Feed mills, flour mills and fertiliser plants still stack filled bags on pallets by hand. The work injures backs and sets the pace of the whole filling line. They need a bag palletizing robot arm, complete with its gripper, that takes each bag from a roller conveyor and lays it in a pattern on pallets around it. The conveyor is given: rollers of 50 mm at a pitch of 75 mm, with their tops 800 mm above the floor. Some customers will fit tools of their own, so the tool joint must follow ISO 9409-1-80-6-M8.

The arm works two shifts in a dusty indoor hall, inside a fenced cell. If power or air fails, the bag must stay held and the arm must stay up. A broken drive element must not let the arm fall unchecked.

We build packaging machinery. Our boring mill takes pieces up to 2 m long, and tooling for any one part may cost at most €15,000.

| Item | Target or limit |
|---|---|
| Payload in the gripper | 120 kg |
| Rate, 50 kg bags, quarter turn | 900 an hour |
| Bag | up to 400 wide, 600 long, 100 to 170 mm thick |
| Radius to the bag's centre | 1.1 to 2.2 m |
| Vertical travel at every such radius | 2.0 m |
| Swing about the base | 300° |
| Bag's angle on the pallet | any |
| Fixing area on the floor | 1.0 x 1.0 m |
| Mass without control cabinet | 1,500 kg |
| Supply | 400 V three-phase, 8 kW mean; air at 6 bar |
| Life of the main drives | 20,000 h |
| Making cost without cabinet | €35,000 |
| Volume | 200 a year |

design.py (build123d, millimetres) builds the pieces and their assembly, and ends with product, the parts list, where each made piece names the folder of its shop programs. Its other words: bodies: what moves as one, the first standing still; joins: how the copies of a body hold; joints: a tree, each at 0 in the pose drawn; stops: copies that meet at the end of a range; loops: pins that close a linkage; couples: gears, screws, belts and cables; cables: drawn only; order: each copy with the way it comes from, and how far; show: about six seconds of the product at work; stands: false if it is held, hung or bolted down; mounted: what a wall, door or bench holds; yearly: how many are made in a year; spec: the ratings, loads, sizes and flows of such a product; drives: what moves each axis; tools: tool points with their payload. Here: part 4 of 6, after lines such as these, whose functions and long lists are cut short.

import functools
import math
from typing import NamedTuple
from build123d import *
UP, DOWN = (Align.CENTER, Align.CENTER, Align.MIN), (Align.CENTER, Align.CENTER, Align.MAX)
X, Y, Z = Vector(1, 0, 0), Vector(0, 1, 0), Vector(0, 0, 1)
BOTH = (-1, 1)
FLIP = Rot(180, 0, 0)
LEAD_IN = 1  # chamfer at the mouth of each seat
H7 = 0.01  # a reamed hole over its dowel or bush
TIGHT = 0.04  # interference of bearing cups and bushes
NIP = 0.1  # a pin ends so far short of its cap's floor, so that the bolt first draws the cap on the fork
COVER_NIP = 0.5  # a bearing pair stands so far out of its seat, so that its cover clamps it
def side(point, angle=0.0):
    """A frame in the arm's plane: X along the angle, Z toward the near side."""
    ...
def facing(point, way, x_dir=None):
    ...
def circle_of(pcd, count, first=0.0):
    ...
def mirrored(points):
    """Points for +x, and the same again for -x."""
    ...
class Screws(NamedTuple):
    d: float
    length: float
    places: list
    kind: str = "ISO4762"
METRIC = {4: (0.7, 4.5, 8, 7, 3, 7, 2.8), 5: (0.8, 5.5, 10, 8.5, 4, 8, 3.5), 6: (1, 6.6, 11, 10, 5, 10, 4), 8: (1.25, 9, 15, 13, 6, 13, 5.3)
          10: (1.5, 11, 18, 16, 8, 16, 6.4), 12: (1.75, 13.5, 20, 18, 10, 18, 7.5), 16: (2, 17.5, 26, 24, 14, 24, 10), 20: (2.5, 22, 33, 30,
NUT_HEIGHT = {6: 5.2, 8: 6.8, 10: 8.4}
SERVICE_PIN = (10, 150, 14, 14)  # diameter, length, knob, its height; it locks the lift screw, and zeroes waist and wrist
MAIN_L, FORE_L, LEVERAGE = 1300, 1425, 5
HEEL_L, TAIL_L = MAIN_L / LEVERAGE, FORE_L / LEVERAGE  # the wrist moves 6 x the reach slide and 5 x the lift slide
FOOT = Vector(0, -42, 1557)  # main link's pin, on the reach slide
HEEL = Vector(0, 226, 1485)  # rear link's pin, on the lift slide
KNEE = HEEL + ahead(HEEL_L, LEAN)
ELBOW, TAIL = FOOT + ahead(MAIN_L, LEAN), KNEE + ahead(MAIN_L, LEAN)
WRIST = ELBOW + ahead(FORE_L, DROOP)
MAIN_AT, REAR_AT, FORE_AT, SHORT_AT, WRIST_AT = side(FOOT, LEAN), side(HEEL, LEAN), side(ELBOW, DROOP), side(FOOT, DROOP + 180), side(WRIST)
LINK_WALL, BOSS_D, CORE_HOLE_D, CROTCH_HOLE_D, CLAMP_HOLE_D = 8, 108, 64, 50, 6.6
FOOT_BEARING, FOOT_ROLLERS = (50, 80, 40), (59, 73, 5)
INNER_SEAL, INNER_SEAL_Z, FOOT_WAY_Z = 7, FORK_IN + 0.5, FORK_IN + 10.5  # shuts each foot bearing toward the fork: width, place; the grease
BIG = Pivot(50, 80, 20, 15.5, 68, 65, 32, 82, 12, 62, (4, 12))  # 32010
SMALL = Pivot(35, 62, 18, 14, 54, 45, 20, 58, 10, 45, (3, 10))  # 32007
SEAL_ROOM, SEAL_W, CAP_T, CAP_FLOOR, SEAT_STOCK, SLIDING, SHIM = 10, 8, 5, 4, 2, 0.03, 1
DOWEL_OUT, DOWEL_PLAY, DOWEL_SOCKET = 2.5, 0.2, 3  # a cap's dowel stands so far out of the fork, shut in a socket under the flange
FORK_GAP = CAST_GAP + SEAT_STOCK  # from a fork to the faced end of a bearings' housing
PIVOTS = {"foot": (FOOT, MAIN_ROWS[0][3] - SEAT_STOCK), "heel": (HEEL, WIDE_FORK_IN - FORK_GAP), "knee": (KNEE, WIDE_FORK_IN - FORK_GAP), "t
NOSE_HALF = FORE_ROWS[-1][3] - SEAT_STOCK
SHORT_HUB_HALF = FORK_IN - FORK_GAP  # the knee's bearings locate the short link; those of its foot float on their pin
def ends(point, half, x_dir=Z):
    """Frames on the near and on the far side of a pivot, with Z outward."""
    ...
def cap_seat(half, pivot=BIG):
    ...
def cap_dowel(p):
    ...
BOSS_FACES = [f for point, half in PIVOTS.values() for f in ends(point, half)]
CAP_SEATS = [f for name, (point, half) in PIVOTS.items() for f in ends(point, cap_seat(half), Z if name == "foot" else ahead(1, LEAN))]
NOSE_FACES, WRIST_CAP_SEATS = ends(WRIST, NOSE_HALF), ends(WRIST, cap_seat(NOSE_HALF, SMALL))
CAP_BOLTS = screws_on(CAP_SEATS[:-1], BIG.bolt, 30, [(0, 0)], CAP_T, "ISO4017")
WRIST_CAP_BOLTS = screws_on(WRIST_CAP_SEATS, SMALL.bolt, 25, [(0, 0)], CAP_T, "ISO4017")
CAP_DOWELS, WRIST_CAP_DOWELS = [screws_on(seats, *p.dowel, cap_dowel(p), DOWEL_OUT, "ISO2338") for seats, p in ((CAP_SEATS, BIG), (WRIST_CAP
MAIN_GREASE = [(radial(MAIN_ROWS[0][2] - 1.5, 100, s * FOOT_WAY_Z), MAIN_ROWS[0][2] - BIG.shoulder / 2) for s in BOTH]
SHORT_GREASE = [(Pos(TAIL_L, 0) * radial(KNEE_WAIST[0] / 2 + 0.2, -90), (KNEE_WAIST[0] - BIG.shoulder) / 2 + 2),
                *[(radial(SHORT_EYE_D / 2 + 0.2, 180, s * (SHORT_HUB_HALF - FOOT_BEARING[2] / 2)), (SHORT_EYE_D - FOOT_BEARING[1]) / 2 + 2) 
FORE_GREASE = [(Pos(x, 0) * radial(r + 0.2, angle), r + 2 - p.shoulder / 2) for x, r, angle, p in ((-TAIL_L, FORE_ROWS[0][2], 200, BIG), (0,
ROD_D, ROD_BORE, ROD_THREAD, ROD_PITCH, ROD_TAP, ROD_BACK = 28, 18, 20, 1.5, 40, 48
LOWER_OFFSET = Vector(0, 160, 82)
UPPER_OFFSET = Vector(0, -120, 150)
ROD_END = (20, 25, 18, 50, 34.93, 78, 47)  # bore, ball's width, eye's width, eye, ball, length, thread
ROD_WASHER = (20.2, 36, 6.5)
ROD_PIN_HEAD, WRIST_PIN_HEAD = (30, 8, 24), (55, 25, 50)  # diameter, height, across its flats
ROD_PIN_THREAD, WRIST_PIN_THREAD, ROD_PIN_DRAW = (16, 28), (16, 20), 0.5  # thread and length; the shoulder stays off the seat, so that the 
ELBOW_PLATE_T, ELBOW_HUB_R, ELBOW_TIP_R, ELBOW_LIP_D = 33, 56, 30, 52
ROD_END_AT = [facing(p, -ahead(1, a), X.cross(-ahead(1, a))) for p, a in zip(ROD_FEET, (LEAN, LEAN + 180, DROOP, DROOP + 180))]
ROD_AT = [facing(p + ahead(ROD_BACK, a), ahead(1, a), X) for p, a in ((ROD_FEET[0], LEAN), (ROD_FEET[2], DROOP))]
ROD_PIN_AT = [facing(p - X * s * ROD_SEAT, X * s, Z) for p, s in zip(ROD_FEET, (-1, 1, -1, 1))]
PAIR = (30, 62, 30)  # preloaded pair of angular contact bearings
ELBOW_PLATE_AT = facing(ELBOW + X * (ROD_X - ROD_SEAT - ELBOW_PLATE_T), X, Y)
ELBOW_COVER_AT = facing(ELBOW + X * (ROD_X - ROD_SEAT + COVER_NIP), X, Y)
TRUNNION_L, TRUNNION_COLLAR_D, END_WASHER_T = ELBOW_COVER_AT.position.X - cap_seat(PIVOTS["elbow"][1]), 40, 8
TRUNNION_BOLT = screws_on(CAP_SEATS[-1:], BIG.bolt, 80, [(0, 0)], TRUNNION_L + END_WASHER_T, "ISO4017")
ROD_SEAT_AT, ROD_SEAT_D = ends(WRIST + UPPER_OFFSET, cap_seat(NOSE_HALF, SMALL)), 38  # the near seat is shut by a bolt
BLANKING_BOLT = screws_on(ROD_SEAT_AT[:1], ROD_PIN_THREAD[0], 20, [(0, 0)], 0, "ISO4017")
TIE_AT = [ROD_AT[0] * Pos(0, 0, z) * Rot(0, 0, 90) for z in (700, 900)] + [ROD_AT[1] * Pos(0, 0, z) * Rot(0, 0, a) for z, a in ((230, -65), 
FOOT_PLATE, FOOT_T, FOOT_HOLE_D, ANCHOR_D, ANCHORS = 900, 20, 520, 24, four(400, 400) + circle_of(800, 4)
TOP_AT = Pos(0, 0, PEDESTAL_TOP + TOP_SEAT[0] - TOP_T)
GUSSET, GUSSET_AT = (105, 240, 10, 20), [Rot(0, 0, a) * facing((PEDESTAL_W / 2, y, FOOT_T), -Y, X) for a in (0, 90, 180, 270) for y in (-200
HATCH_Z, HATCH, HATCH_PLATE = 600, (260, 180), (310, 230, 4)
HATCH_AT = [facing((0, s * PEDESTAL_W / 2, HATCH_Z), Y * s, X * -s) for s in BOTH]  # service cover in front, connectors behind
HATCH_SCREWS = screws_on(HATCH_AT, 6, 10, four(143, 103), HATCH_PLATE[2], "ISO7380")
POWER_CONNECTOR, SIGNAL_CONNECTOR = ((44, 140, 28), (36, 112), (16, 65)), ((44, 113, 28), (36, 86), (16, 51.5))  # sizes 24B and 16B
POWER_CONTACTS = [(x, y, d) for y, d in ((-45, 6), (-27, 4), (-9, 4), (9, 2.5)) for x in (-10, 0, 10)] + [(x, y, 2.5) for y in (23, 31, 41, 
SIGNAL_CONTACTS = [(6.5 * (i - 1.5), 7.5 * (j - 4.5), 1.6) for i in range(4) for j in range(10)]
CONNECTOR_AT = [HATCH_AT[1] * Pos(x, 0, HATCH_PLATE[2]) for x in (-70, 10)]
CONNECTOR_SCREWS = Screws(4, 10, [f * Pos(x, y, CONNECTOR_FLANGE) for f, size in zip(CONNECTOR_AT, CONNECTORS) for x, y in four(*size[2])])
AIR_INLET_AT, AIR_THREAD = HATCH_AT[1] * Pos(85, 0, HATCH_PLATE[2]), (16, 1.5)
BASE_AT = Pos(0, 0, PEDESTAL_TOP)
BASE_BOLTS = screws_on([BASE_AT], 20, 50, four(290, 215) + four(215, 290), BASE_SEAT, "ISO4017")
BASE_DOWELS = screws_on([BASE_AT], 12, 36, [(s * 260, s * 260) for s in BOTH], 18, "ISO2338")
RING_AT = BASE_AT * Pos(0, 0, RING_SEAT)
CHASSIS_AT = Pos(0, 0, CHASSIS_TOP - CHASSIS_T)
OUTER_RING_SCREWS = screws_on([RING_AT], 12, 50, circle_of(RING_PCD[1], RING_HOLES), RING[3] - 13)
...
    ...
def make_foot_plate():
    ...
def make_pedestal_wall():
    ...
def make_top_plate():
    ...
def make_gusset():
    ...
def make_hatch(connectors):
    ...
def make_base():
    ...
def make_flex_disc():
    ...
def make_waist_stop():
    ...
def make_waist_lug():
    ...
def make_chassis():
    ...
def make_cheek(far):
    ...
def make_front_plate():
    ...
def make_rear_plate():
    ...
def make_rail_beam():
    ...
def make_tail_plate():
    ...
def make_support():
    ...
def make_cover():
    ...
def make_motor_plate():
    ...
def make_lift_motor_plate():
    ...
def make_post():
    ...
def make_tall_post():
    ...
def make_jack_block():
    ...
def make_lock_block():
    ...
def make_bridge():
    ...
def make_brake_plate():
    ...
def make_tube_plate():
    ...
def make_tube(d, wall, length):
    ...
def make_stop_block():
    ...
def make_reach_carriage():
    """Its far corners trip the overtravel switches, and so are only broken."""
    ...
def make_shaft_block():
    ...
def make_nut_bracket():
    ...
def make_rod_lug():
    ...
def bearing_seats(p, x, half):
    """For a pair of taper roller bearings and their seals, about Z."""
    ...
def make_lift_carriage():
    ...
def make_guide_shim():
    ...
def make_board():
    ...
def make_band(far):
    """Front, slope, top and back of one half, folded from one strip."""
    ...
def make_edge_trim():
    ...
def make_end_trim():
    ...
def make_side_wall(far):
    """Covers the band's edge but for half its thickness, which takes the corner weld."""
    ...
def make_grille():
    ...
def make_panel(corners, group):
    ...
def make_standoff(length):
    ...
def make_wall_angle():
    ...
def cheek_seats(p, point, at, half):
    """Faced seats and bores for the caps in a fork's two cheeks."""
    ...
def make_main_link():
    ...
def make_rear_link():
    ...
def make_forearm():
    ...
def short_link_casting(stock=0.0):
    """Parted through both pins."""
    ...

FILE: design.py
def make_short_link():
    with BuildPart() as link:
        add(short_link_casting())
        bearing_seats(BIG, TAIL_L, PIVOTS["knee"][1])
        grease_ways(SHORT_GREASE)
        through_holes([(0, 0)], BIG.shoulder)
        with Locations(Pos(0, 0, SHORT_HUB_HALF), Pos(0, 0, -SHORT_HUB_HALF) * FLIP):
            seat(FOOT_BEARING[1] - TIGHT, FOOT_BEARING[2])
    return link.part


# ================================================================ Pivots and levelling
def pin_half(half, p=BIG):
    return cap_seat(half, p) - CAP_FLOOR - NIP


def pin_tap(p):
    return 2.5 * p.bolt + 2


@functools.cache
def make_pin(half, p=BIG):
    h, deep = pin_half(half, p), pin_tap(p)
    with BuildPart() as pin:
        turned([(0, deep - h), (p.bolt, deep - h), (p.bolt, -h), (p.pin - 3, -h), (p.pin, 1.5 - h), (p.pin, h - 1.5), (p.pin - 3, h), (p.bolt, h), (p.bolt, h - deep), (0, h - deep)])
    return pin.part


def cap_profile(p):
    """From the bolt's hole over the spigot to the flange's outer face."""
    nose, hole = SHIM - p.cheek - FORK_GAP - SEAL_ROOM, METRIC[p.bolt][1]
    return [(hole, -CAP_FLOOR), (p.pin + SLIDING, -CAP_FLOOR), (p.pin + SLIDING, nose + 1), (p.pin + SLIDING + 2, nose), (p.spigot - SLIDING - 2, nose), (p.spigot - SLIDING, nose + 1), (p.spigot - SLIDING, 0),
            (p.cap, 0), (p.cap, CAP_T - 1), (p.cap - 2, CAP_T)]


def dowel_socket(p):
    with Locations(*cap_dowel(p)):
        Cylinder((p.dowel[0] + DOWEL_PLAY) / 2, DOWEL_SOCKET, align=UP, mode=Mode.SUBTRACT)


@functools.cache
def make_cap(p):
    with BuildPart() as cap:
        turned(cap_profile(p) + [(METRIC[p.bolt][1], CAP_T)])
        dowel_socket(p)
    return cap.part


def make_trunnion():
    """The elbow's far cap, with a journal for the levelling plate."""
    shoulder, end = TRUNNION_L - PAIR[2], TRUNNION_L - 0.3
    with BuildPart() as cap:
        turned(cap_profile(BIG) + [(TRUNNION_COLLAR_D, CAP_T), (TRUNNION_COLLAR_D, shoulder), (PAIR[0], shoulder), (PAIR[0], end - 1), (PAIR[0] - 2, end), (METRIC[BIG.bolt][1], end)])
        dowel_socket(BIG)
    return cap.part


def make_elbow_plate():
    tips = [(o.Y, o.Z) for o in (LOWER_OFFSET, UPPER_OFFSET)]
    with BuildPart() as plate:
        extrude(hull([(0, 0, ELBOW_HUB_R), *[(*t, ELBOW_TIP_R) for t in tips]]), ELBOW_PLATE_T)
        through_holes([(0, 0)], ELBOW_LIP_D)
        with Locations((0, 0, ELBOW_PLATE_T)):
            seat(PAIR[1], PAIR[2] - COVER_NIP)
        through_holes(tips, ROD_PIN_THREAD[0])
        tapped_holes(COVER_SCREWS, ELBOW_PLATE_AT)
    return plate.part


def make_end_washer():
    return make_ring(METRIC[BIG.bolt][1], TRUNNION_COLLAR_D, END_WASHER_T)


def make_rod(centres):
    length = centres - 2 * ROD_BACK
    with BuildPart() as rod:
        add(make_tube(ROD_D, (ROD_D - ROD_BORE) / 2, length))
        with Locations(Pos(0, 0, length), FLIP):
            Cylinder(ROD_THREAD / 2, ROD_TAP, align=DOWN, mode=Mode.SUBTRACT)
    return rod.part


def flats(across, z0, z1):
    with Locations(*[(s * (across / 2 + 10), 0, z0) for s in BOTH]):
        Box(20, 60, z1 - z0, align=UP, mode=Mode.SUBTRACT)


def thread_end(d, length):
    """The profile of a stud below z = 0, from the axis up to its relief."""
    pitch = METRIC[d][0]
    return [(0, -length), (d - 1.4 * pitch, -length), (d, 0.7 * pitch - length), (d, -2 * pitch), (d - 1.4 * pitch, -2 * pitch), (d - 1.4 * pitch, ROD_PIN_DRAW)]


@functools.cache
def make_rod_pin(size, stud):
    (head, high, across), grip = size, ROD_END[1] + ROD_WASHER[2]
    with BuildPart() as pin:
        turned(thread_end(*stud) + [(ROD_END[0] - 1.02, ROD_PIN_DRAW), (ROD_END[0] - 0.02, ROD_PIN_DRAW + 0.5), (ROD_END[0] - 0.02, grip), (head, grip), (head, grip + high - 1), (head - 2, grip + high), (0, grip + high)])
        flats(across, grip + 2, grip + high)
    return pin.part


# ================================================================ Wrist
@functools.cache
def wrist_casting():
    front, (x, y, r) = TOOL_AHEAD + WRIST_HALF, WRIST_TOP
    with BuildPart() as body:
        drafted(hull([(0, 0, WRIST_R), (front + 6, 5 - WRIST_R, 5), (front + 6, WRIST_RIM - 25, 5), (x, y, r)]), WRIST_HALF + 2, WRIST_HALF + 2)
        with BuildSketch(Plane.XZ):
            with Locations((TOOL_AHEAD, 0)):
                Circle(WRIST_HALF)
                Rectangle(2 * TOOL_AHEAD, 2 * WRIST_HALF, align=(Align.MAX, Align.CENTER))
        extrude(amount=300, both=True, mode=Mode.INTERSECT)
    with BuildPart() as core:
        with BuildSketch(Plane.XZ.offset(-WRIST_FLOOR[1])):
            with Locations((front - WRIST_FRONT_WALL - WRIST_IN, 0)):
                Circle(WRIST_IN)
                Rectangle(290, 2 * WRIST_IN, align=(Align.MAX, Align.CENTER))
        extrude(amount=-310)
        with Locations((WRIST_FLOOR_FROM, -WRIST_R - 40, 0)):
            Box(197, 120, 2 * WRIST_IN, align=(Align.MAX, Align.MIN, Align.CENTER))
        with Locations(facing((TOOL_AHEAD, WRIST_SCOOP[1], 0), X)):
            Cylinder(WRIST_SCOOP[0], WRIST_HALF + 5, align=UP)
    return body.part, core.part


def make_wrist_bracket():
    body, core = wrist_casting()
    with BuildPart() as bracket:
        add(body)
        add(core, mode=Mode.SUBTRACT)
        cheek_seats(SMALL, WRIST, WRIST_AT, NOSE_HALF)
        dowel_holes(WRIST_CAP_DOWELS, WRIST_AT, 1)
        with Locations(WRIST_AT.inverse() * FOLD_NUT_AT):
            Cylinder(SWITCH_TAP / 2, WRIST_HALF - WRIST_IN, align=DOWN, mode=Mode.SUBTRACT)
        with Locations(facing((TOOL_AHEAD, -WRIST_R, -WRIST_ZERO_X), Y)):
            Cylinder((SERVICE_PIN[0] + H7) / 2, ZERO_DEPTH, align=UP, mode=Mode.SUBTRACT)
        with Locations(*[WRIST_AT.inverse() * f for f in ROD_SEAT_AT]):
            Cylinder(ROD_SEAT_D / 2, SEAT_STOCK + 1, align=UP, mode=Mode.SUBTRACT)
            Cylinder(ROD_PIN_THREAD[0] / 2, SMALL.cheek, align=DOWN, mode=Mode.SUBTRACT)
        with Locations(WRIST_AT.inverse() * WRIST_REDUCER_AT * FLIP):
            Cylinder(WRIST_REDUCER[0] / 2 + 1, 5, align=UP, mode=Mode.SUBTRACT)
            seat(WRIST_SPIGOT[0], WRIST_FLOOR[1] - WRIST_FLOOR[0])
        with Locations(*[facing((y, WRIST_FLOOR[1], x), Y) for x, y in WRIST_DRAINS]):
            Cylinder(CLAMP_HOLE_D / 2, 30, align=DOWN, mode=Mode.SUBTRACT)
        tapped_holes(WRIST_REDUCER_SCREWS, WRIST_AT, 8)
        through_holes(WRIST_CLAMP_HOLES, CLAMP_HOLE_D)
        clearance_holes(UNION_SCREWS, WRIST_AT)
        clearance_holes(ARCH_SCREWS, WRIST_AT, 12)
        with Locations(ARCH_FOOT):
            Box(2 * TOOL_AHEAD, ARCH[1], 2 * ARCH_SEAT, align=(Align.CENTER, Align.MIN, Align.CENTER), mode=Mode.SUBTRACT)
    return bracket.part


def make_wrist_arch():
    """Ties the cheeks' tops together and leads the cables in."""
    (deep, high, end), half = ARCH, ARCH_SEAT - ARCH_PLAY / 2
    with BuildPart() as arch:
        with BuildSketch():
            with BuildLine():
                Polyline((half, end), (half, LEAD_IN), (half - LEAD_IN, 0), (LEAD_IN - half, 0), (-half, LEAD_IN), (-half, end))
                ThreePointArc((-half, end), (0, high), (half, end))
            make_face()
        extrude(amount=deep)
        with Locations(facing((0, 0, deep / 2), Y)):
            Cylinder(ARCH_HOLE_D / 2, high + 1, align=UP, mode=Mode.SUBTRACT)
        for group in (ARCH_SCREWS, FOLD_BUFFERS):
            tapped_holes(group, ARCH_AT)
    return arch.part


def make_union():
    with BuildPart() as union:
        Box(*UNION, align=UP)
        tapped_holes(UNION_SCREWS, UNION_AT, 3)
    return union.part


# ================================================================ Gripper
def make_adapter():
    at = GRIP * Pos(0, 0, ADAPTER_Z)
    with BuildPart() as plate:
        with BuildSketch():
            RectangleRounded(ADAPTER[0], ADAPTER[0], 12)
        extrude(amount=ADAPTER[1])
        with Locations((0, 0, ADAPTER[1])):
            seat(WRIST_OUTPUT[0], ADAPTER_RECESS)
        clearance_holes(FLANGE_SCREWS, at)
        clearance_holes(ADAPTER_SCREWS, at)
        dowel_holes(FLANGE_DOWEL, at, 4)
        through_holes([(WRIST_ZERO_X, 0)], SERVICE_PIN[0] + H7)
    return plate.part


def make_deck():
    at = GRIP * Pos(0, 0, DECK_Z)
    with BuildPart() as plate:
        with BuildSketch():
            add(outline(mirrored([(DECK[0] / 2, -95), (DECK[0] / 2, 95), (70, DECK[1] / 2)])[3:] + [(-70, DECK[1] / 2), (-DECK[0] / 2, 95), (-DECK[0] / 2, -95), (-70, -DECK[1] / 2), (70, -DECK[1] / 2)], 10))
            Circle(DECK_HOLE_D / 2, mode=Mode.SUBTRACT)
        extrude(amount=DECK[2])
        for group in (ADAPTER_SCREWS, DECK_SCREWS, PRESS_SCREWS):
            clearance_holes(group, at)
        dowel_holes(SIDE_DOWELS, at)
        through_holes([(WRIST_ZERO_X, 0)], SERVICE_PIN[0] + 1)
    return plate.part


@functools.cache
def make_gripper_side():
    (sx, sz), (tx, tz), (wx, wz) = COMB_SHAFT, TRUNNION, SIDE_WAIST
    half = [(wx, wz), (sx - 0.85 * COMB_BOSS_R, sz - 0.5 * COMB_BOSS_R), (sx + 0.6 * COMB_BOSS_R, sz - 0.78 * COMB_BOSS_R), (sx + 55, tz - 25), (tx, tz - 25), (SIDE_END, tz), (SIDE_END, DECK_Z)]
    with BuildPart() as plate:
        with BuildSketch():
            add(outline(half + [(-x, z) for x, z in half[::-1]]))
            for spot, r in ((COMB_SHAFT, COMB_BOSS_R), (CRANK_SHAFT, CRANK_BOSS_R), (TRUNNION, TRUNNION_BOSS_R)):
                with Locations(*mirrored([spot])):
                    Circle(r)
            with Locations(*mirrored([(sx, tz)])):
                SlotOverall(84, 44, mode=Mode.SUBTRACT)
        extrude(amount=SIDE_T)
        through_holes(mirrored([COMB_SHAFT, CRANK_SHAFT]), SHAFT_BUSH[1] + H7)
        through_holes(mirrored([TRUNNION]), TRUNNION_BUSH[1] + H7)
        for group in (ADAPTER_SCREWS, DECK_SCREWS, SHELF_SCREWS):
            tapped_holes(group, SIDE_AT[0])
        dowel_holes(SIDE_DOWELS, SIDE_AT[0])
    return plate.part


@functools.cache
def make_shaft(length):
    d, h = COMB_SHAFT_D, length / 2
    with BuildPart() as shaft:
        turned([(0, -h), (d - 2, -h), (d, 1 - h), (d, h - 1), (d - 2, h), (0, h)])
    return shaft.part


@functools.cache
def make_sleeve():
    outside, wide, pcd, head, high = SLEEVE
    with BuildPart() as sleeve:
        add(Pos(0, 0, -wide / 2) * make_ring(COMB_SHAFT_D - 0.04, outside + 0.04, wide))  # as tightened, with its interference
        with Locations(*[(x, y, wide / 2) for x, y in circle_of(pcd, 6)]):
            Cylinder(head / 2, high, align=UP)
    return sleeve.part

@functools.cache
def make_lever():
    with BuildPart() as lever:
        extrude(hull([(0, 0, LEVER_R[0]), (0, LEVER_L, LEVER_R[1])]), LEVER_T / 2, both=True)
        with Locations((0, 0, LEVER_T / 2)):
            seat(SLEEVE[0], LEVER_T)
        through_holes([(0, LEVER_L)], LEVER_BUSH_D + H7)
    return lever.part


@functools.cache
def make_crank():
    with BuildPart() as crank:
        extrude(hull([(0, 0, CRANK_R[0]), (0, CRANK_L, CRANK_R[1])]), LEVER_T / 2, both=True)
        through_holes([(0, 0)], COMB_SHAFT_D + H7)
        through_holes([(0, CRANK_L)], LEVER_BUSH_D + H7)
        with Locations(CRANK_SET_SCREW):
            Cylinder(SET_SCREW[0] / 2, 3 * SET_SCREW[1], mode=Mode.SUBTRACT)
    return crank.part


@functools.cache
def make_toggle_link():
    with BuildPart() as link:
        extrude(hull([(0, 0, LINK_R), (LINK_L, 0, LINK_R)]), LINK_T)
        through_holes([(0, 0), (LINK_L, 0)], CLEVIS_SCREW[0] + H7)
    return link.part


def make_toggle_sleeve():
    """Clamped between the two links; crank, fork and lever turn on it."""
    return make_ring(CLEVIS_SCREW[0] + 0.1, CLEVIS_D - SLIDING, TOGGLE_SLEEVE_L)


@functools.cache
def make_swing_arm():
    with BuildPart() as arm:
        with BuildSketch(Plane.XY.offset(-ARM_T / 2)):
            add(outline(ARM_OUTLINE, 40, keep=(0, 5, 6, 7, 8, 9, 10)))
            Circle(ARM_BOSS_R)
        extrude(amount=ARM_T)
        with Locations((0, 0, ARM_T / 2)):
            seat(SLEEVE[0], ARM_T)
        tapped_holes(BAR_SCREWS, COMB_AT[0] * Pos(0, 0, ARM_Y), 4)
    return arm.part


@functools.cache
def make_comb_bar():
    at = COMB_AT[0] * Pos(BAR_OUT + BAR / 2, BAR_DOWN[1], 0)
    with BuildPart() as bar:
        Box(BAR, BAR, BAR_L)
        clearance_holes(BAR_SCREWS, at)
        tapped_holes(FINGER_SCREWS, at, 10)
    return bar.part


@functools.cache
def make_finger():
    with BuildPart() as finger:
        extrude(strip(FINGER_OUTLINE, FINGER[1], FINGER_BEND), FINGER[0] / 2, both=True)
        (wide, narrow), low = TINE_TAPER, FINGER_OUTLINE[0][1] - 1
        extrude(Plane.YZ * outline([(y, s * w / 2) for s in BOTH for y, w in ((0, FINGER[0]), (wide, FINGER[0]), (narrow, TINE_W), (low, TINE_W))[::s]]), 200, both=True, mode=Mode.INTERSECT)
        fillet(finger.edges().filter_by(Axis.Y).group_by(Axis.X)[0], TINE_W / 2 - 0.5)
        clearance_holes(FINGER_SCREWS, COMB_AT[0] * Pos(0, 0, FINGER_Y[0]))
    return finger.part


@functools.cache
def make_bag_guide():
    with BuildPart() as plate:
        with BuildSketch():
            RectangleRounded(*GUIDE[:2], 8)
        extrude(amount=GUIDE[2])
        clearance_holes(FINGER_SCREWS, GUIDE_AT[0])
    return plate.part


@functools.cache
def make_cylinder():
    """Along Z from its trunnion; the rod leaves toward +Z, the ports look along +X."""
    (bore, barrel, length, rod), (wide, high, thick) = CYLINDER, CYLINDER_HEAD
    with BuildPart() as body:
        turned([(0, -length), (barrel - 8, -length), (barrel, 4 - length), (barrel, 30 - length), (barrel - 3, 30 - length), (barrel - 3, -thick), (barrel, -thick), (barrel, 0), (0, 0)])
        Box(wide, high - 2, thick)
        Cylinder(TRUNNION_D / 2 - 0.01, 2 * (SIDE_IN + SIDE_T), rotation=(0, 90, 0))
        with Locations(*[facing((barrel / 2 - 6, 0, z), X) for z in PORTS]):  # speed valves
            Cylinder(8, 24, align=UP)
        with Locations(*[(-barrel / 2 - 2, 0, z) for z in REED_Z]):
            Box(*REED)
        with Locations((0, 0, -40)):
            Cylinder(bore / 2 + 0.05, STROKE + 20, align=DOWN, mode=Mode.SUBTRACT)
            Cylinder(rod / 2 + 0.05, 80, align=UP, mode=Mode.SUBTRACT)
    return body.part


@functools.cache
def make_piston():
    (bore, _, _, rod), (wide, high, long, slot) = CYLINDER, CLEVIS
    with BuildPart() as piston:
        turned([(0, -60 - STROKE), (bore, -60 - STROKE), (bore, -40 - STROKE), (rod, -40 - STROKE), (rod, ROD_OUT - long), (0, ROD_OUT - long)])
        with Locations((0, 0, ROD_OUT + high / 2)):  # its fork
            Box(wide, high, long + high / 2, align=DOWN)
            Box(LEVER_T + 0.5, high, slot + high / 2, align=DOWN, mode=Mode.SUBTRACT)
        with Locations(facing((0, 0, ROD_OUT), X)):
            Cylinder(CLEVIS_D / 2 + 0.01, wide, mode=Mode.SUBTRACT)
    return piston.part


@functools.cache
def make_clevis_screw():
    d, shoulder, stud, length, head, high = CLEVIS_SCREW
    with BuildPart() as screw:
        turned([(0, -shoulder - length), (stud - 1.2, -shoulder - length), (stud, 0.6 - shoulder - length), (stud, -shoulder), (d - 1, -shoulder), (d - 0.02, 0.5 - shoulder), (d - 0.02, 0), (head, 0), (head, high), (0, high)])
        with BuildSketch(Plane.XY.offset(high)):
            RegularPolygon(d / 4, 6, major_radius=False)
        extrude(amount=-5, mode=Mode.SUBTRACT)
    return screw.part


PRESS_PISTON = 14 - PRESS_BODY[2]  # the piston's underside at the end of its stroke


@functools.cache
def make_press_cylinder():
    apart, guide, rod, bore = PRESS_RODS
    with BuildPart() as body:
        Box(*PRESS_BODY, align=DOWN)
        chamfer(body.edges().filter_by(Axis.Z), 3)
        with Locations(*[(PRESS_BODY[0] / 2, PRESS_REED[0], z) for z in PRESS_REED[1]]):
            Box(*REED)
        with Locations(*[(x, 0, -1) for x in (-apart, apart)]):
            Cylinder(guide / 2 + 0.05, PRESS_BODY[2], align=DOWN, mode=Mode.SUBTRACT)
        with Locations((0, 0, PRESS_PISTON)):
            Cylinder(bore / 2 + 0.05, PRESS_STROKE + 8, align=UP, mode=Mode.SUBTRACT)
            Cylinder(rod / 2 + 0.05, 20, align=DOWN, mode=Mode.SUBTRACT)
        tapped_holes(PRESS_SCREWS, PRESS_AT[0], 3)
    return body.part


@functools.cache
def make_press_slide():
    (apart, guide, rod, bore), low = PRESS_RODS, YOKE_Z + YOKE[2] - DECK_Z
    with BuildPart() as slide:
        with Locations((0, 0, low)):
            Box(*PRESS_PLATE, align=UP)
            Cylinder(rod / 2, PRESS_PISTON - PRESS[0] - low, align=UP)
            with Locations((-apart, 0), (apart, 0)):
                Cylinder(guide / 2, -PRESS[1] - 3 - low, align=UP)
        with Locations((0, 0, PRESS_PISTON - PRESS[0])):
            Cylinder(bore / 2, 8, align=UP)
        tapped_holes(YOKE_SCREWS, PRESS_AT[0])
    return slide.part


@functools.cache
def make_yoke():
    with BuildPart() as yoke:
        Box(*YOKE, align=UP)
        clearance_holes(YOKE_SCREWS, YOKE_AT[0])
    return yoke.part


@functools.cache
def make_press_bar():
    wide, wall, length = PRESS_BAR
    with BuildPart() as bar:
        with BuildSketch(Plane.XZ):
            RectangleRounded(wide, wide, 2 * wall)
            RectangleRounded(wide - 2 * wall, wide - 2 * wall, wall, mode=Mode.SUBTRACT)
        extrude(amount=length / 2, both=True)
    return bar.part


@functools.cache
def make_press_pad():
    with BuildPart() as pad:
        Box(PRESS_PAD[0], PRESS_BAR[2], PRESS_PAD[1], align=DOWN)
    return pad.part


@functools.cache
def make_shelf():
    long, wide, thick = SHELF
    with BuildPart() as shelf:
        extrude(outline([(-long / 2, -wide / 2), (-30, -wide / 2), (20, -46), (long / 2, -46), (long / 2, 46), (20, 46), (-30, wide / 2), (-long / 2, wide / 2)], 6), thick)
        clearance_holes(SHELF_SCREWS, SHELF_AT[0])
        tapped_holes(UNIT_SCREWS, SHELF_AT[0])
    return shelf.part


@functools.cache
def make_unit(size):
    """A valve, junction or coupling block with two ears."""
    long, wide, high = size
    with BuildPart() as unit:
        Box(long, wide, UNIT_EAR, align=UP)
        with BuildSketch():
            RectangleRounded(long, wide - 30, 4)
        extrude(amount=high)
        if size == VALVES:  # the gap between its two valves
            with Locations((0, 0, high)):
                Box(long, 2, high - 12, align=DOWN, mode=Mode.SUBTRACT)
        if size == JUNCTION:
            with Locations(JUNCTION_AT.inverse() * HOSE_GLAND_AT):
                Cylinder(HOSE_GLAND[0] / 2, GLAND_THREAD + 2, align=DOWN, mode=Mode.SUBTRACT)
        through_holes(UNIT_HOLES, METRIC[UNIT_SCREWS.d][1])
    return unit.part


# ================================================================ Places of the repeated pieces
PULLEYS = WAIST_PULLEYS + REACH_PULLEYS + LIFT_PULLEYS  # motor's, then driven
PULLEY_BORES = (MOTOR_130.shaft, REDUCER_IN[1], MOTOR_130.shaft, DRIVE_END[0], MOTOR_180.shaft, DRIVE_END[0])
KEY_AT = [f * Pos(key_top(d), 0, key_middle(d) - PULLEY_BACK) for f, d in zip(PULLEYS, PULLEY_BORES)]
BRAKE_HUB_AT = [PULLEYS[5] * Pos(0, 0, BRAKE_AT.position.Z - BELT_Z) * FLIP, PULLEYS[3] * Pos(0, 0, SHOULDER_TO_BELT + REACH_BRAKE_Z)]
BRAKES = (LIFT_BRAKE, REACH_BRAKE)
BRAKE_PLUG_AT = [f * b.socket * Pos(0, 0, SOCKET_L - PLUG_GRIP) for f, b in zip((BRAKE_AT, REACH_BRAKE_AT), BRAKES)]
BRAKE_KEY_AT = [f * Pos(key_top(b.bore), 0, hub_middle(b)) for f, b in zip(BRAKE_HUB_AT, BRAKES)]
SET_SCREWS = Screws(*SET_SCREW, [*(f * set_screw_at(d) for f, d in zip(PULLEYS, PULLEY_BORES)), *(f * hub_set_screw(b) for f, b in zip(BRAKE_HUB_AT, BRAKES))], "ISO4026")
BALL_SCREW_AT = [f * Pos(0, 0, PULLEY_TOP + journal) for f, journal in zip(PULLEYS[3::2], (JOURNAL_L, LIFT_JOURNAL_L))]
LOCK_NUT_AT = [f * Pos(0, 0, PULLEY_TOP + 2) for f in PULLEYS[3::2]]
PAIR_AT = [f * Pos(0, 0, -PAIR[2]) for f in (REACH_SCREW_AT, ELBOW_COVER_AT)]
FOOT_BEARING_AT = ends(FOOT, SHORT_HUB_HALF - FOOT_BEARING[2])
FLOATING_AT = REACH_SCREW_AT * Pos(0, 0, REACH_THREAD_L)
POWER_PLUG_AT, SIGNAL_PLUG_AT = zip(*[plugs(m, at) for m, at in zip(MOTORS, (*MOTOR_AT, LIFT_MOTOR_AT, WRIST_MOTOR_AT))])
TUBE_TOP = TALL_POST_TOP + TUBE_PLATE_T + 6
LEAD_CLAMP_AT, GROMMET_AT = Pos(0, 0, TUBE_TOP), Pos(0, 0, TUBE_TOP - TUBE[2]) * FLIP
SLEEVE_AT = [f * p for f in COMB_AT for p in (Pos(), Pos(0, 0, ARM_Y), Pos(0, 0, -ARM_Y) * FLIP)]
INWARD = [Pos(0, 0, -SIDE_IN), Pos(0, 0, SIDE_IN) * FLIP]
COMB_BAR_AT = [f * Pos(BAR_OUT + BAR / 2, y, 0) for f in COMB_AT for y in BAR_DOWN]
TOGGLE_STACK = TOGGLE_SLEEVE_L / 2 + LINK_T  # from the middle to the screw's head and to its nut
# body: its grease nipples. Those in the turret are reached with the front and rear panels off
NIPPLE_AT = {"base": RING_GREASE, "turret": [LIFT_SCREW_AT * THRUST_GREASE], "reach carriage": [REACH_NUT_AT * REACH_NUT.grease, *[f * BLOCK_GREASE for f in REACH_BLOCK_AT]],
             "lift carriage": [LIFT_NUT_AT * LIFT_NUT.grease, *[f * BLOCK_GREASE for f in LIFT_BLOCK_AT], LIFT_CARRIAGE_AT * HEEL_GREASE[0][0]],
             **{body: [at * f for f, _ in ways] for body, at, ways in (("short link", SHORT_AT, SHORT_GREASE), ("main link", MAIN_AT, MAIN_GREASE), ("forearm", FORE_AT, FORE_GREASE))}}
NIPPLES = [(body, f) for body, frames in NIPPLE_AT.items() for f in frames]

if __name__ == "__main__":
    assembly = Compound(children=[
        Pos(0, 0, 0) * make_foot_plate(),  # Foot plate-1
        *[Pos(0, 0, FOOT_T) * Rot(0, 0, a) * make_pedestal_wall() for a in (0, 180)],  # Pedestal wall
        *[f * make_gusset() for f in GUSSET_AT],  # Gusset
        TOP_AT * make_top_plate(),  # Top plate-1
        HATCH_AT[0] * make_hatch(False),  # Service cover-1
        HATCH_AT[1] * make_hatch(True),  # Connector plate-1
        *fitted(HATCH_SCREWS),  # Hatch screw
        CONNECTOR_AT[0] * make_connector(POWER_CONNECTOR, POWER_CONTACTS),  # Connector-1
        CONNECTOR_AT[1] * make_connector(SIGNAL_CONNECTOR, SIGNAL_CONTACTS),  # Signal connector-1
        *fitted(CONNECTOR_SCREWS),  # Connector screw
        AIR_INLET_AT * make_air_inlet(),  # Air inlet-1
        AIR_INLET_AT * Pos(0, 0, -HATCH_PLATE[2]) * FLIP * make_thin_nut(AIR_THREAD[0]),  # Inlet nut-1
        *[f * make_earth_lug() for f in EARTH_LUG_AT],  # Earth lug
        *fitted(EARTH_SCREWS),  # Earth screw
        *[f * make_earth_stud() for f in STUD_AT],  # Earth stud
        *[f * Pos(0, 0, EARTH_STUD[3] + EARTH_LUG[1]) * make_nut(EARTH_STUD[0], NUT_HEIGHT[EARTH_STUD[0]]) for f in STUD_AT],  # Earth nut
        BASE_AT * make_base(),  # Base-1
        *fitted(BASE_BOLTS),  # Base bolt
        *dowelled(BASE_DOWELS),  # Base dowel
        FLEX_AT * make_flex_disc(),  # Flex disc-1
        *fitted(FLEX_SCREWS),  # Flex disc screw
        WAIST_STOP_AT[0] * make_waist_stop(),  # Waist stop-1
        *fitted(WAIST_STOP_SCREWS),  # Waist stop screw
        *dowelled(WAIST_STOP_DOWELS),  # Waist stop dowel
        *[f * make_nipple() for _, f in NIPPLES],  # Grease nipple
        RING_AT * make_outer_ring(),  # Slewing outer ring-1
        RING_AT * make_inner_ring(),  # Slewing inner ring-1
        *fitted(OUTER_RING_SCREWS),  # Outer ring screw
        *fitted(INNER_RING_SCREWS),  # Inner ring screw
        REDUCER_AT * make_reducer_output(),  # Waist reducer output-1
        REDUCER_AT * make_reducer_case(),  # Waist reducer case-1
        PULLEYS[1] * Pos(0, 0, REDUCER_AT.position.Z - BELT_Z) * make_reducer_input(),  # Waist reducer input-1
        *fitted(OUTPUT_SCREWS),  # Output screw
        *fitted(CASE_SCREWS),  # Case screw

        CHASSIS_AT * make_chassis(),  # Chassis-1
        WAIST_LUG_AT * make_waist_lug(),  # Waist lug-1
        *fitted(WAIST_LUG_SCREWS),  # Waist lug screw
        COUPLING_AT * make_unit(COUPLING),  # Coupling block-1
        CHEEK_AT[0] * make_cheek(False),  # Near cheek-1
        CHEEK_AT[1] * make_cheek(True),  # Far cheek-1
        *fitted(CHEEK_SCREWS),  # Cheek screw
        *dowelled(CHEEK_DOWELS),  # Cheek dowel
        CLIP_AT * make_clip(),  # Cable clip-1
        *fitted(CLIP_SCREW),  # Clip screw
        FRONT_PLATE_AT * make_front_plate(),  # Front plate-1
        *fitted(FRONT_PLATE_SCREWS),  # Front plate screw
        *dowelled(FRONT_PLATE_DOWELS),  # Front plate dowel
        REAR_PLATE_AT * make_rear_plate(),  # Rear plate-1
        *fitted(REAR_PLATE_SCREWS),  # Rear plate screw
        TUBE_PLATE_AT * make_tube_plate(),  # Tube plate-1
        Pos(0, 0, TUBE_TOP - TUBE[2]) * make_tube(*TUBE),  # Cable tube-1
        GROMMET_AT * make_grommet(),  # Tube grommet-1
        LEAD_CLAMP_AT * make_lead_clamp(),  # Lead clamp-1
        *fitted(TUBE_SCREWS),  # Tube screw
        *[f * make_tall_post() for f in TALL_POST_AT],  # Tall post
        *[f * Pos(0, 0, -MOTOR_PLATE_T - POST) * make_post() for f in POST_SCREWS.places],  # Post
        *fitted(POST_SCREWS),  # Post screw
        *[f * make_motor_plate() for f in MOTOR_PLATE_AT],  # Motor plate
        *[f * make_jack_block() for f in JACK_AT],  # Jack block
        *fitted(JACK_BLOCK_SCREWS),  # Jack block screw
        *fitted(JACK_SCREWS),  # Jack screw
        *[f * make_nut(JACK[0], NUT_HEIGHT[JACK[0]]) for f in JACK_NUT_AT],  # Jack nut
        MOTOR_AT[0] * make_stator(WAIST_MOTOR),  # Waist stator-1
        MOTOR_AT[0] * make_brake(WAIST_MOTOR),  # Waist brake-1
        MOTOR_AT[0] * make_encoder(WAIST_MOTOR),  # Waist encoder-1
        PULLEYS[0] * Pos(0, 0, MOTOR_TO_BELT) * make_rotor(WAIST_MOTOR),  # Waist rotor-1
        MOTOR_AT[1] * make_stator(MOTOR_130),  # Servo stator-1
        MOTOR_AT[1] * make_brake(MOTOR_130),  # Servo brake-1
        MOTOR_AT[1] * make_encoder(MOTOR_130),  # Servo encoder-1
        PULLEYS[2] * Pos(0, 0, MOTOR_TO_BELT) * make_rotor(MOTOR_130),  # Servo rotor-1
        *fitted(MOTOR_SCREWS),  # Servo screw
        LIFT_MOTOR_PLATE_AT * make_lift_motor_plate(),  # Lift motor plate-1
        LIFT_MOTOR_AT * make_stator(MOTOR_180),  # Lift stator-1
        LIFT_MOTOR_AT * make_brake(MOTOR_180),  # Lift brake-1
        LIFT_MOTOR_AT * make_encoder(MOTOR_180),  # Lift encoder-1
        PULLEYS[4] * Pos(0, 0, MOTOR_TO_BELT) * make_rotor(MOTOR_180),  # Lift rotor-1
        *fitted(LIFT_MOTOR_SCREWS),  # Lift motor screw
        *[f * make_plug(MOTOR_180.power) for f in POWER_PLUG_AT[0:3:2]],  # Large plug
        POWER_PLUG_AT[1] * make_plug(MOTOR_130.power),  # Power plug-1
        POWER_PLUG_AT[3] * make_plug(MOTOR_80.power),  # Wrist plug-1
        *[f * make_plug(MOTOR_130.signal) for f in SIGNAL_PLUG_AT],  # Small plug
        *[f * make_pulley(WAIST_BELT.small, MOTOR_130.shaft) for f in PULLEYS[0:4:2]],  # Servo pulley
        PULLEYS[1] * make_pulley(WAIST_BELT.large, REDUCER_IN[1]),  # Waist pulley-1
        PULLEYS[4] * make_pulley(LIFT_BELT.small, MOTOR_180.shaft),  # Lift motor pulley-1
        *[f * make_pulley(LIFT_BELT.large, DRIVE_END[0], True) for f in PULLEYS[3::2]],  # Spindle pulley
        *[f * make_key(MOTOR_130.shaft) for f in KEY_AT[0:4:2]],  # Servo key
        *[f * make_key(MOTOR_180.shaft) for f in KEY_AT[1:5:3]],  # Large key
        *[f * make_key(DRIVE_END[0]) for f in KEY_AT[3::2]],  # Spindle key
        *fitted(SET_SCREWS),  # Set screw
        WAIST_BELT_AT * make_belt(WAIST_BELT),  # Waist belt-1
        REACH_BELT_AT * make_belt(REACH_BELT),  # Reach belt-1
        LIFT_BELT_AT * make_belt(LIFT_BELT),  # Lift belt-1

        *[f * make_rail_beam() for f in BEAM_AT],  # Rail beam
        *fitted(BEAM_SCREWS),  # Beam screw
        *dowelled(BEAM_DOWELS),  # Beam dowel
        *[f * make_rail(REACH_RAIL_L) for f in REACH_RAIL_AT],  # Reach rail
        *fitted(REACH_RAIL_SCREWS),  # Reach rail screw
        *[f * make_rail(LIFT_RAIL_L) for f in LIFT_RAIL_AT],  # Lift rail
        *fitted(LIFT_RAIL_SCREWS),  # Lift rail screw
        *[f * make_block() for f in REACH_BLOCK_AT],  # Reach block
        *fitted(REACH_BLOCK_SCREWS),  # Reach block screw
        *[f * make_block() for f in LIFT_BLOCK_AT],  # Lift block
        *fitted(LIFT_BLOCK_SCREWS),  # Lift block screw
        *[f * make_guide_shim() for f in GUIDE_SHIM_AT],  # Guide shim
        BALL_SCREW_AT[0] * make_ball_screw(REACH_NUT.spindle, REACH_THREAD_L, JOURNAL_L, DRIVE_END[1], FLOATING[2]),  # Reach spindle-1
        BALL_SCREW_AT[1] * make_ball_screw(LIFT_NUT.spindle, LIFT_THREAD_L, LIFT_JOURNAL_L, LIFT_END_L),  # Lift spindle-1
        REACH_NUT_AT * make_ball_nut(REACH_NUT),  # Reach ball nut-1
        LIFT_NUT_AT * make_ball_nut(LIFT_NUT),  # Lift ball nut-1
        REACH_SAFETY_AT * make_safety_nut(REACH_NUT, REACH_SAFETY, SAFETY_SCREWS, REACH_SAFETY_AT),  # Reach safety nut-1
        LIFT_SAFETY_AT * make_safety_nut(LIFT_NUT, LIFT_SAFETY, LIFT_NUT_SCREWS, LIFT_SAFETY_AT),  # Lift safety nut-1
        *fitted(SAFETY_SCREWS),  # Safety nut screw
        *fitted(NUT_SCREWS),  # Nut screw
        *fitted(LIFT_NUT_SCREWS),  # Lift nut screw
        REACH_SCREW_AT * make_support(),  # Bearing housing-1
        *fitted(SUPPORT_SCREWS),  # Housing screw
        *[f * make_race(PAIR, True, 2) for f in PAIR_AT],  # Pair inner ring
        *[f * make_race(PAIR, False, 2) for f in PAIR_AT],  # Pair outer ring
        *[f * make_cover() for f in COVER_AT],  # Bearing cover
        *fitted(COVER_SCREWS),  # Cover screw
        PAIR_AT[0] * Pos(0, 0, -SPACER[2]) * make_ring(*SPACER),  # Spindle spacer-1
        *[f * make_lock_nut() for f in LOCK_NUT_AT],  # Lock nut
        LIFT_SCREW_AT * make_thrust_ring(),  # Thrust ring-1
        LIFT_SCREW_AT * make_thrust_sleeve(),  # Thrust sleeve-1
        *fitted(THRUST_SCREWS),  # Thrust screw
        BRAKE_AT * make_brake_plate(),  # Brake plate-1
        *fitted(BRAKE_PLATE_SCREWS),  # Brake plate screw
        BRAKE_AT * make_screw_brake(LIFT_BRAKE, BRAKE_SCREWS, BRAKE_AT),  # Spindle brake-1
        BRAKE_HUB_AT[0] * make_brake_hub(LIFT_BRAKE),  # Brake hub-1
        BRAKE_KEY_AT[0] * make_key(LIFT_BRAKE.bore, LIFT_BRAKE.key),  # Brake key-1
        *fitted(BRAKE_SCREWS),  # Brake screw
        REACH_BRAKE_AT * make_screw_brake(REACH_BRAKE, REACH_BRAKE_SCREWS, REACH_BRAKE_AT),  # Reach brake-1
        BRAKE_HUB_AT[1] * make_brake_hub(REACH_BRAKE),  # Reach brake hub-1
        BRAKE_KEY_AT[1] * make_key(REACH_BRAKE.bore),  # Reach brake key-1
        *fitted(REACH_BRAKE_SCREWS),  # Reach brake screw
        *[f * make_plug(SOCKET[0]) for f in BRAKE_PLUG_AT],  # Brake plug
        FLOATING_AT * make_race(FLOATING, True),  # Floating inner ring-1
        FLOATING_AT * make_race(FLOATING, False),  # Floating outer ring-1
        TAIL_PLATE_AT * make_tail_plate(),  # Tail plate-1
        *fitted(TAIL_PLATE_SCREWS),  # Tail plate screw
        *dowelled(TAIL_PLATE_DOWELS),  # Tail plate dowel
        BRIDGE_AT * make_bridge(),  # Bridge-1
        *fitted(BRIDGE_SCREWS),  # Bridge screw
        SERVICE_PIN_AT * make_service_pin(),  # Service pin-1
        LOCK_BLOCK_AT * make_lock_block(),  # Lock block-1
        *fitted(LOCK_BLOCK_SCREWS),  # Lock block screw
        *[f * make_switch(BELT_SWITCH) for f in BELT_SWITCH_AT],  # Belt switch
        *[f * make_thin_nut(BELT_SWITCH[0]) for f in BELT_NUT_AT],  # Belt switch nut
        *[f * make_stop_block() for f in STOP_AT],  # Stop block
        *fitted(STOP_SCREWS),  # Stop screw
        *dowelled(STOP_DOWELS),  # Stop dowel
        *[f * make_buffer(BUFFER) for f in BUFFER_AT],  # Buffer
        *[f * make_switch(SWITCH) for f in SWITCH_AT],  # Overtravel switch
        *[f * make_thin_nut(SWITCH[0]) for f in (*SWITCH_NUT_AT, *WAIST_NUT_AT, FOLD_NUT_AT)],  # Switch nut
        CARRIAGE_AT * make_reach_carriage(),  # Reach carriage-1
        BRACKET_AT * make_nut_bracket(),  # Nut bracket-1
        *fitted(BRACKET_SCREWS),  # Bracket screw
        *[f * make_shaft_block() for f in SHAFT_BLOCK_AT],  # Shaft block
        *fitted(SHAFT_BLOCK_SCREWS),  # Shaft block screw
        *dowelled(SHAFT_BLOCK_DOWELS),  # Shaft block dowel
        LUG_AT * make_rod_lug(),  # Rod lug-1
        *fitted(LUG_SCREWS),  # Lug screw
        LIFT_CARRIAGE_AT * make_lift_carriage(),  # Lift carriage-1
        BOARD_AT * make_board(),  # Junction board-1
        *fitted(BOARD_SCREWS),  # Board screw
        BOX_AT * make_box(),  # Junction box-1
        *fitted(BOX_SCREWS),  # Box screw
        LID_AT * make_lid(),  # Box lid-1
        *fitted(LID_SCREWS),  # Lid screw
        *[f * make_socket(SOCKET) for f in SOCKET_AT[:4]],  # Encoder socket
        *[f * make_socket(SOCKET) for f in SOCKET_AT[4:-2]],  # Switch socket
        SOCKET_AT[-2] * make_socket(SOCKET),  # Gripper socket-1
        SOCKET_AT[-1] * make_socket(TRUNK_SOCKET),  # Trunk socket-1
        *[f * make_plug(SOCKET[0]) for f in BOX_PLUG_AT[:4]],  # Encoder plug
        *[f * make_plug(SOCKET[0]) for f in BOX_PLUG_AT[4:-2]],  # Switch plug
        BOX_PLUG_AT[-2] * make_plug(SOCKET[0]),  # Gripper plug-1
        BOX_PLUG_AT[-1] * make_plug(TRUNK_SOCKET[0]),  # Trunk plug-1

        HOUSING_AT * make_band(False),  # Near band-1
        HOUSING_AT * make_band(True),  # Far band-1
        WALL_AT[0] * make_side_wall(False),  # Side wall-1
        WALL_AT[1] * make_side_wall(True),  # Far wall-1
        HOUSING_AT * make_edge_trim(),  # Edge trim-1
        *[f * make_end_trim() for f in END_TRIM_AT],  # End trim
        *[f * make_grille() for f in GRILLE_AT],  # Grille
        HOUSING_AT * make_panel(FRONT_PANEL, FRONT_SCREWS),  # Front panel-1
        HOUSING_AT * make_panel(REAR_PANEL, REAR_SCREWS),  # Rear panel-1
        *[f * make_standoff(FRONT_STANDOFF_L) for f in FRONT_STANDOFFS.places],  # Front standoff
        *[f * make_standoff(REAR_STANDOFF_L) for f in REAR_STANDOFFS.places],  # Rear standoff
        *fitted(FRONT_SCREWS),  # Front screw
        *fitted(REAR_SCREWS),  # Rear screw
        *[f * make_wall_angle() for f in ANGLE_AT],  # Wall angle
        *fitted(ANGLE_SCREWS),  # Angle screw
        *fitted(SIDE_SCREWS),  # Side screw
        *[f * make_eye_bolt() for f in EYE_AT],  # Eye bolt

        MAIN_AT * make_main_link(),  # Main link-1
        REAR_AT * make_rear_link(),  # Rear link-1
        SHORT_AT * make_short_link(),  # Short link-1
        FORE_AT * make_forearm(),  # Forearm-1
        *[f * make_roller_race(True) for f in FOOT_BEARING_AT],  # Foot inner ring
        *[f * make_roller_race(False) for f in FOOT_BEARING_AT],  # Foot outer ring
        side(FOOT) * make_pin(PIVOTS["foot"][1]),  # Foot pin-1
        *[side(p) * make_pin(PIVOTS["heel"][1]) for p in (HEEL, KNEE)],  # Lower pin
        *[side(p) * make_pin(PIVOTS["elbow"][1]) for p in (TAIL, ELBOW)],  # Upper pin
        *[f * Pos(0, 0, -SEAL_ROOM - BIG.width) * make_cup(BIG) for f in BOSS_FACES],  # Bearing cup
        *[f * Pos(0, 0, -SEAL_ROOM - BIG.width) * make_cone(BIG) for f in BOSS_FACES],  # Bearing cone
        *[f * Pos(0, 0, -SEAL_ROOM) * make_ring(BIG.pin + 0.1, BIG.shim, SHIM, 0.1) for f in BOSS_FACES],  # Pivot shim
        *[f * Pos(0, 0, -SEAL_W - LEAD_IN) * make_seal(BIG) for f in BOSS_FACES],  # Pivot seal
        *[f * make_inner_seal() for f in ends(FOOT, INNER_SEAL_Z)],  # Inner seal
        *[f * make_cap(BIG) for f in CAP_SEATS[:-1]],  # Pivot cap
        CAP_SEATS[-1] * make_trunnion(),  # Trunnion cap-1
        *fitted(CAP_BOLTS),  # Pin bolt
        *dowelled(CAP_DOWELS),  # Cap dowel
        ELBOW_PLATE_AT * make_elbow_plate(),  # Elbow plate-1
        ELBOW_COVER_AT * make_end_washer(),  # End washer-1
        *fitted(TRUNNION_BOLT),  # Trunnion bolt
        ROD_AT[0] * make_rod(MAIN_L),  # Lower rod-1
        ROD_AT[1] * make_rod(FORE_L),  # Upper rod-1
        *[f * make_rod_end() for f in ROD_END_AT],  # Rod end
        *[f * make_rod_ball() for f in ROD_END_AT],  # Rod end ball
        *[f * Pos(0, 0, -ROD_BACK) * make_thin_nut(ROD_THREAD) for f in ROD_END_AT],  # Rod nut
        *[f * make_ring(*ROD_WASHER) for f in ROD_PIN_AT],  # Rod washer
        *[f * make_rod_pin(ROD_PIN_HEAD, ROD_PIN_THREAD) for f in ROD_PIN_AT[:3]],  # Rod pin
        *[f * make_tie() for f in TIE_AT],  # Cable tie

        WRIST_AT * make_wrist_bracket(),  # Wrist bracket-1
        WRIST_AT * make_pin(NOSE_HALF, SMALL),  # Wrist pin-1
        *[f * Pos(0, 0, -SEAL_ROOM - SMALL.width) * make_cup(SMALL) for f in NOSE_FACES],  # Wrist bearing cup
        *[f * Pos(0, 0, -SEAL_ROOM - SMALL.width) * make_cone(SMALL) for f in NOSE_FACES],  # Wrist bearing cone
        *[f * Pos(0, 0, -SEAL_ROOM) * make_ring(SMALL.pin + 0.1, SMALL.shim, SHIM, 0.1) for f in NOSE_FACES],  # Wrist shim
        *[f * Pos(0, 0, -SEAL_W - LEAD_IN) * make_seal(SMALL) for f in NOSE_FACES],  # Wrist seal
        *[f * make_cap(SMALL) for f in WRIST_CAP_SEATS],  # Wrist cap
        *fitted(WRIST_CAP_BOLTS),  # Wrist pin bolt
        *dowelled(WRIST_CAP_DOWELS),  # Wrist cap dowel
        FOLD_AT * make_switch(FOLD_SWITCH),  # Fold switch-1
        *[f * make_buffer(FOLD_BUFFER) for f in FOLD_BUFFERS.places],  # Fold buffer
        ROD_PIN_AT[3] * make_rod_pin(WRIST_PIN_HEAD, WRIST_PIN_THREAD),  # Wrist rod pin-1
        *fitted(BLANKING_BOLT),  # Blanking bolt
        ARCH_AT * make_wrist_arch(),  # Wrist arch-1
        *fitted(ARCH_SCREWS),  # Arch screw
        UNION_AT * make_union(),  # Hose union-1
        *fitted(UNION_SCREWS),  # Union screw
        WRIST_REDUCER_AT * make_wrist_case(),  # Wrist reducer case-1
        WRIST_REDUCER_AT * make_wrist_output(),  # Tool flange-1
        WRIST_MOTOR_AT * Pos(0, 0, -WRIST_SPIGOT[1]) * make_wrist_input(),  # Wrist reducer input-1
        *fitted(WRIST_REDUCER_SCREWS),  # Wrist reducer screw
        WRIST_MOTOR_AT * make_stator(MOTOR_80),  # Wrist stator-1
        WRIST_MOTOR_AT * make_brake(MOTOR_80),  # Wrist brake-1
        WRIST_MOTOR_AT * make_encoder(MOTOR_80),  # Wrist encoder-1
        WRIST_MOTOR_AT * make_rotor(MOTOR_80),  # Wrist rotor-1
        WRIST_MOTOR_AT * Pos(key_top(MOTOR_80.shaft), 0, key_middle(MOTOR_80.shaft) - MOTOR_80.shaft_l) * make_key(MOTOR_80.shaft),  # Wrist key-1
        *fitted(WRIST_MOTOR_SCREWS),  # Wrist motor screw

        GRIP * Pos(0, 0, ADAPTER_Z) * make_adapter(),  # Adapter plate-1
        *fitted(FLANGE_SCREWS),  # Flange screw
        *dowelled(FLANGE_DOWEL),  # Flange dowel
        GRIP * Pos(0, 0, DECK_Z) * make_deck(),  # Deck-1
        *[f * make_gripper_side() for f in SIDE_AT],  # Gripper side
        *fitted(ADAPTER_SCREWS),  # Adapter screw
        *fitted(DECK_SCREWS),  # Deck screw
        *dowelled(SIDE_DOWELS),  # Side dowel
        *[f * p * make_bush(SHAFT_BUSH) for f in COMB_AT + CRANK_AT for p in INWARD],  # Shaft bush
        *[f * p * make_bush(TRUNNION_BUSH) for f in TRUNNION_AT for p in INWARD],  # Trunnion bush
        *[f * make_shaft(COMB_SHAFT_L) for f in COMB_AT],  # Comb shaft
        *[f * make_shaft(CRANK_SHAFT_L) for f in CRANK_AT],  # Crank shaft
        *[f * p * Pos(0, 0, LEVER_T / 2) * make_ring(*COMB_SPACER) for f in COMB_AT + CRANK_AT for p in (Pos(), FLIP)],  # Comb spacer
        *[f * make_sleeve() for f in SLEEVE_AT],  # Expansion sleeve
        *[f * make_lever() for f in LEVER_AT],  # Lever
        *[f * Pos(0, 0, -LEVER_T / 2) * make_ring(CLEVIS_D + 0.02, LEVER_BUSH_D + H7 + TIGHT, LEVER_T, 0.3) for f in LEVER_PIN_AT + CLEVIS_AT],  # Lever bush
        *[f * make_crank() for f in CRANK_AT],  # Crank
        *fitted(CRANK_SCREWS),  # Crank screw
        *[f * p * Pos(0, 0, TOGGLE_SLEEVE_L / 2) * make_toggle_link() for f in LINK_AT for p in (Pos(), FLIP)],  # Toggle link
        *[f * Pos(0, 0, -TOGGLE_SLEEVE_L / 2) * make_toggle_sleeve() for f in TOGGLE_PIN_AT],  # Toggle sleeve
        *[f * Pos(0, 0, s * ARM_Y) * make_swing_arm() for f in COMB_AT for s in (1, -1)],  # Swing arm
        *[f * make_comb_bar() for f in COMB_BAR_AT],  # Comb bar
        *fitted(BAR_SCREWS),  # Bar screw
        *[f * Pos(0, 0, y) * make_finger() for f in COMB_AT for y in FINGER_Y],  # Finger
        *[f * make_bag_guide() for f in GUIDE_AT],  # Bag guide
        *fitted(FINGER_SCREWS),  # Finger screw
        *[f * make_cylinder() for f in CYLINDER_AT],  # Finger cylinder
        *[f * make_piston() for f in CYLINDER_AT],  # Finger piston
        *[f * Pos(0, 0, TOGGLE_STACK) * make_clevis_screw() for f in TOGGLE_PIN_AT],  # Clevis screw

        *[f * FLIP * Pos(0, 0, TOGGLE_STACK) * make_nut(CLEVIS_SCREW[2], NUT_HEIGHT[CLEVIS_SCREW[2]]) for f in TOGGLE_PIN_AT],  # Clevis nut
        *[f * make_press_cylinder() for f in PRESS_AT],  # Press cylinder
        *[f * make_press_slide() for f in PRESS_AT],  # Press piston
        *fitted(PRESS_SCREWS),  # Press screw
        *[f * make_yoke() for f in YOKE_AT],  # Yoke
        *fitted(YOKE_SCREWS),  # Yoke screw
        *[f * make_press_bar() for f in PRESS_BAR_AT],  # Press bar
        *[f * Pos(0, 0, -PRESS_BAR[0] / 2) * make_press_pad() for f in PRESS_BAR_AT],  # Press pad
        *[f * make_shelf() for f in SHELF_AT],  # Shelf
        *fitted(SHELF_SCREWS),  # Shelf screw
        *[f * make_unit(VALVES) for f in VALVE_AT],  # Valve block
        JUNCTION_AT * make_unit(JUNCTION),  # Junction block-1
        *fitted(UNIT_SCREWS),  # Block screw
        HOSE_GLAND_AT * make_gland(HOSE_GLAND),  # Hose gland-1
        *[f * make_hose_tie() for f in HOSE_TIE_AT],  # Hose tie
    ])
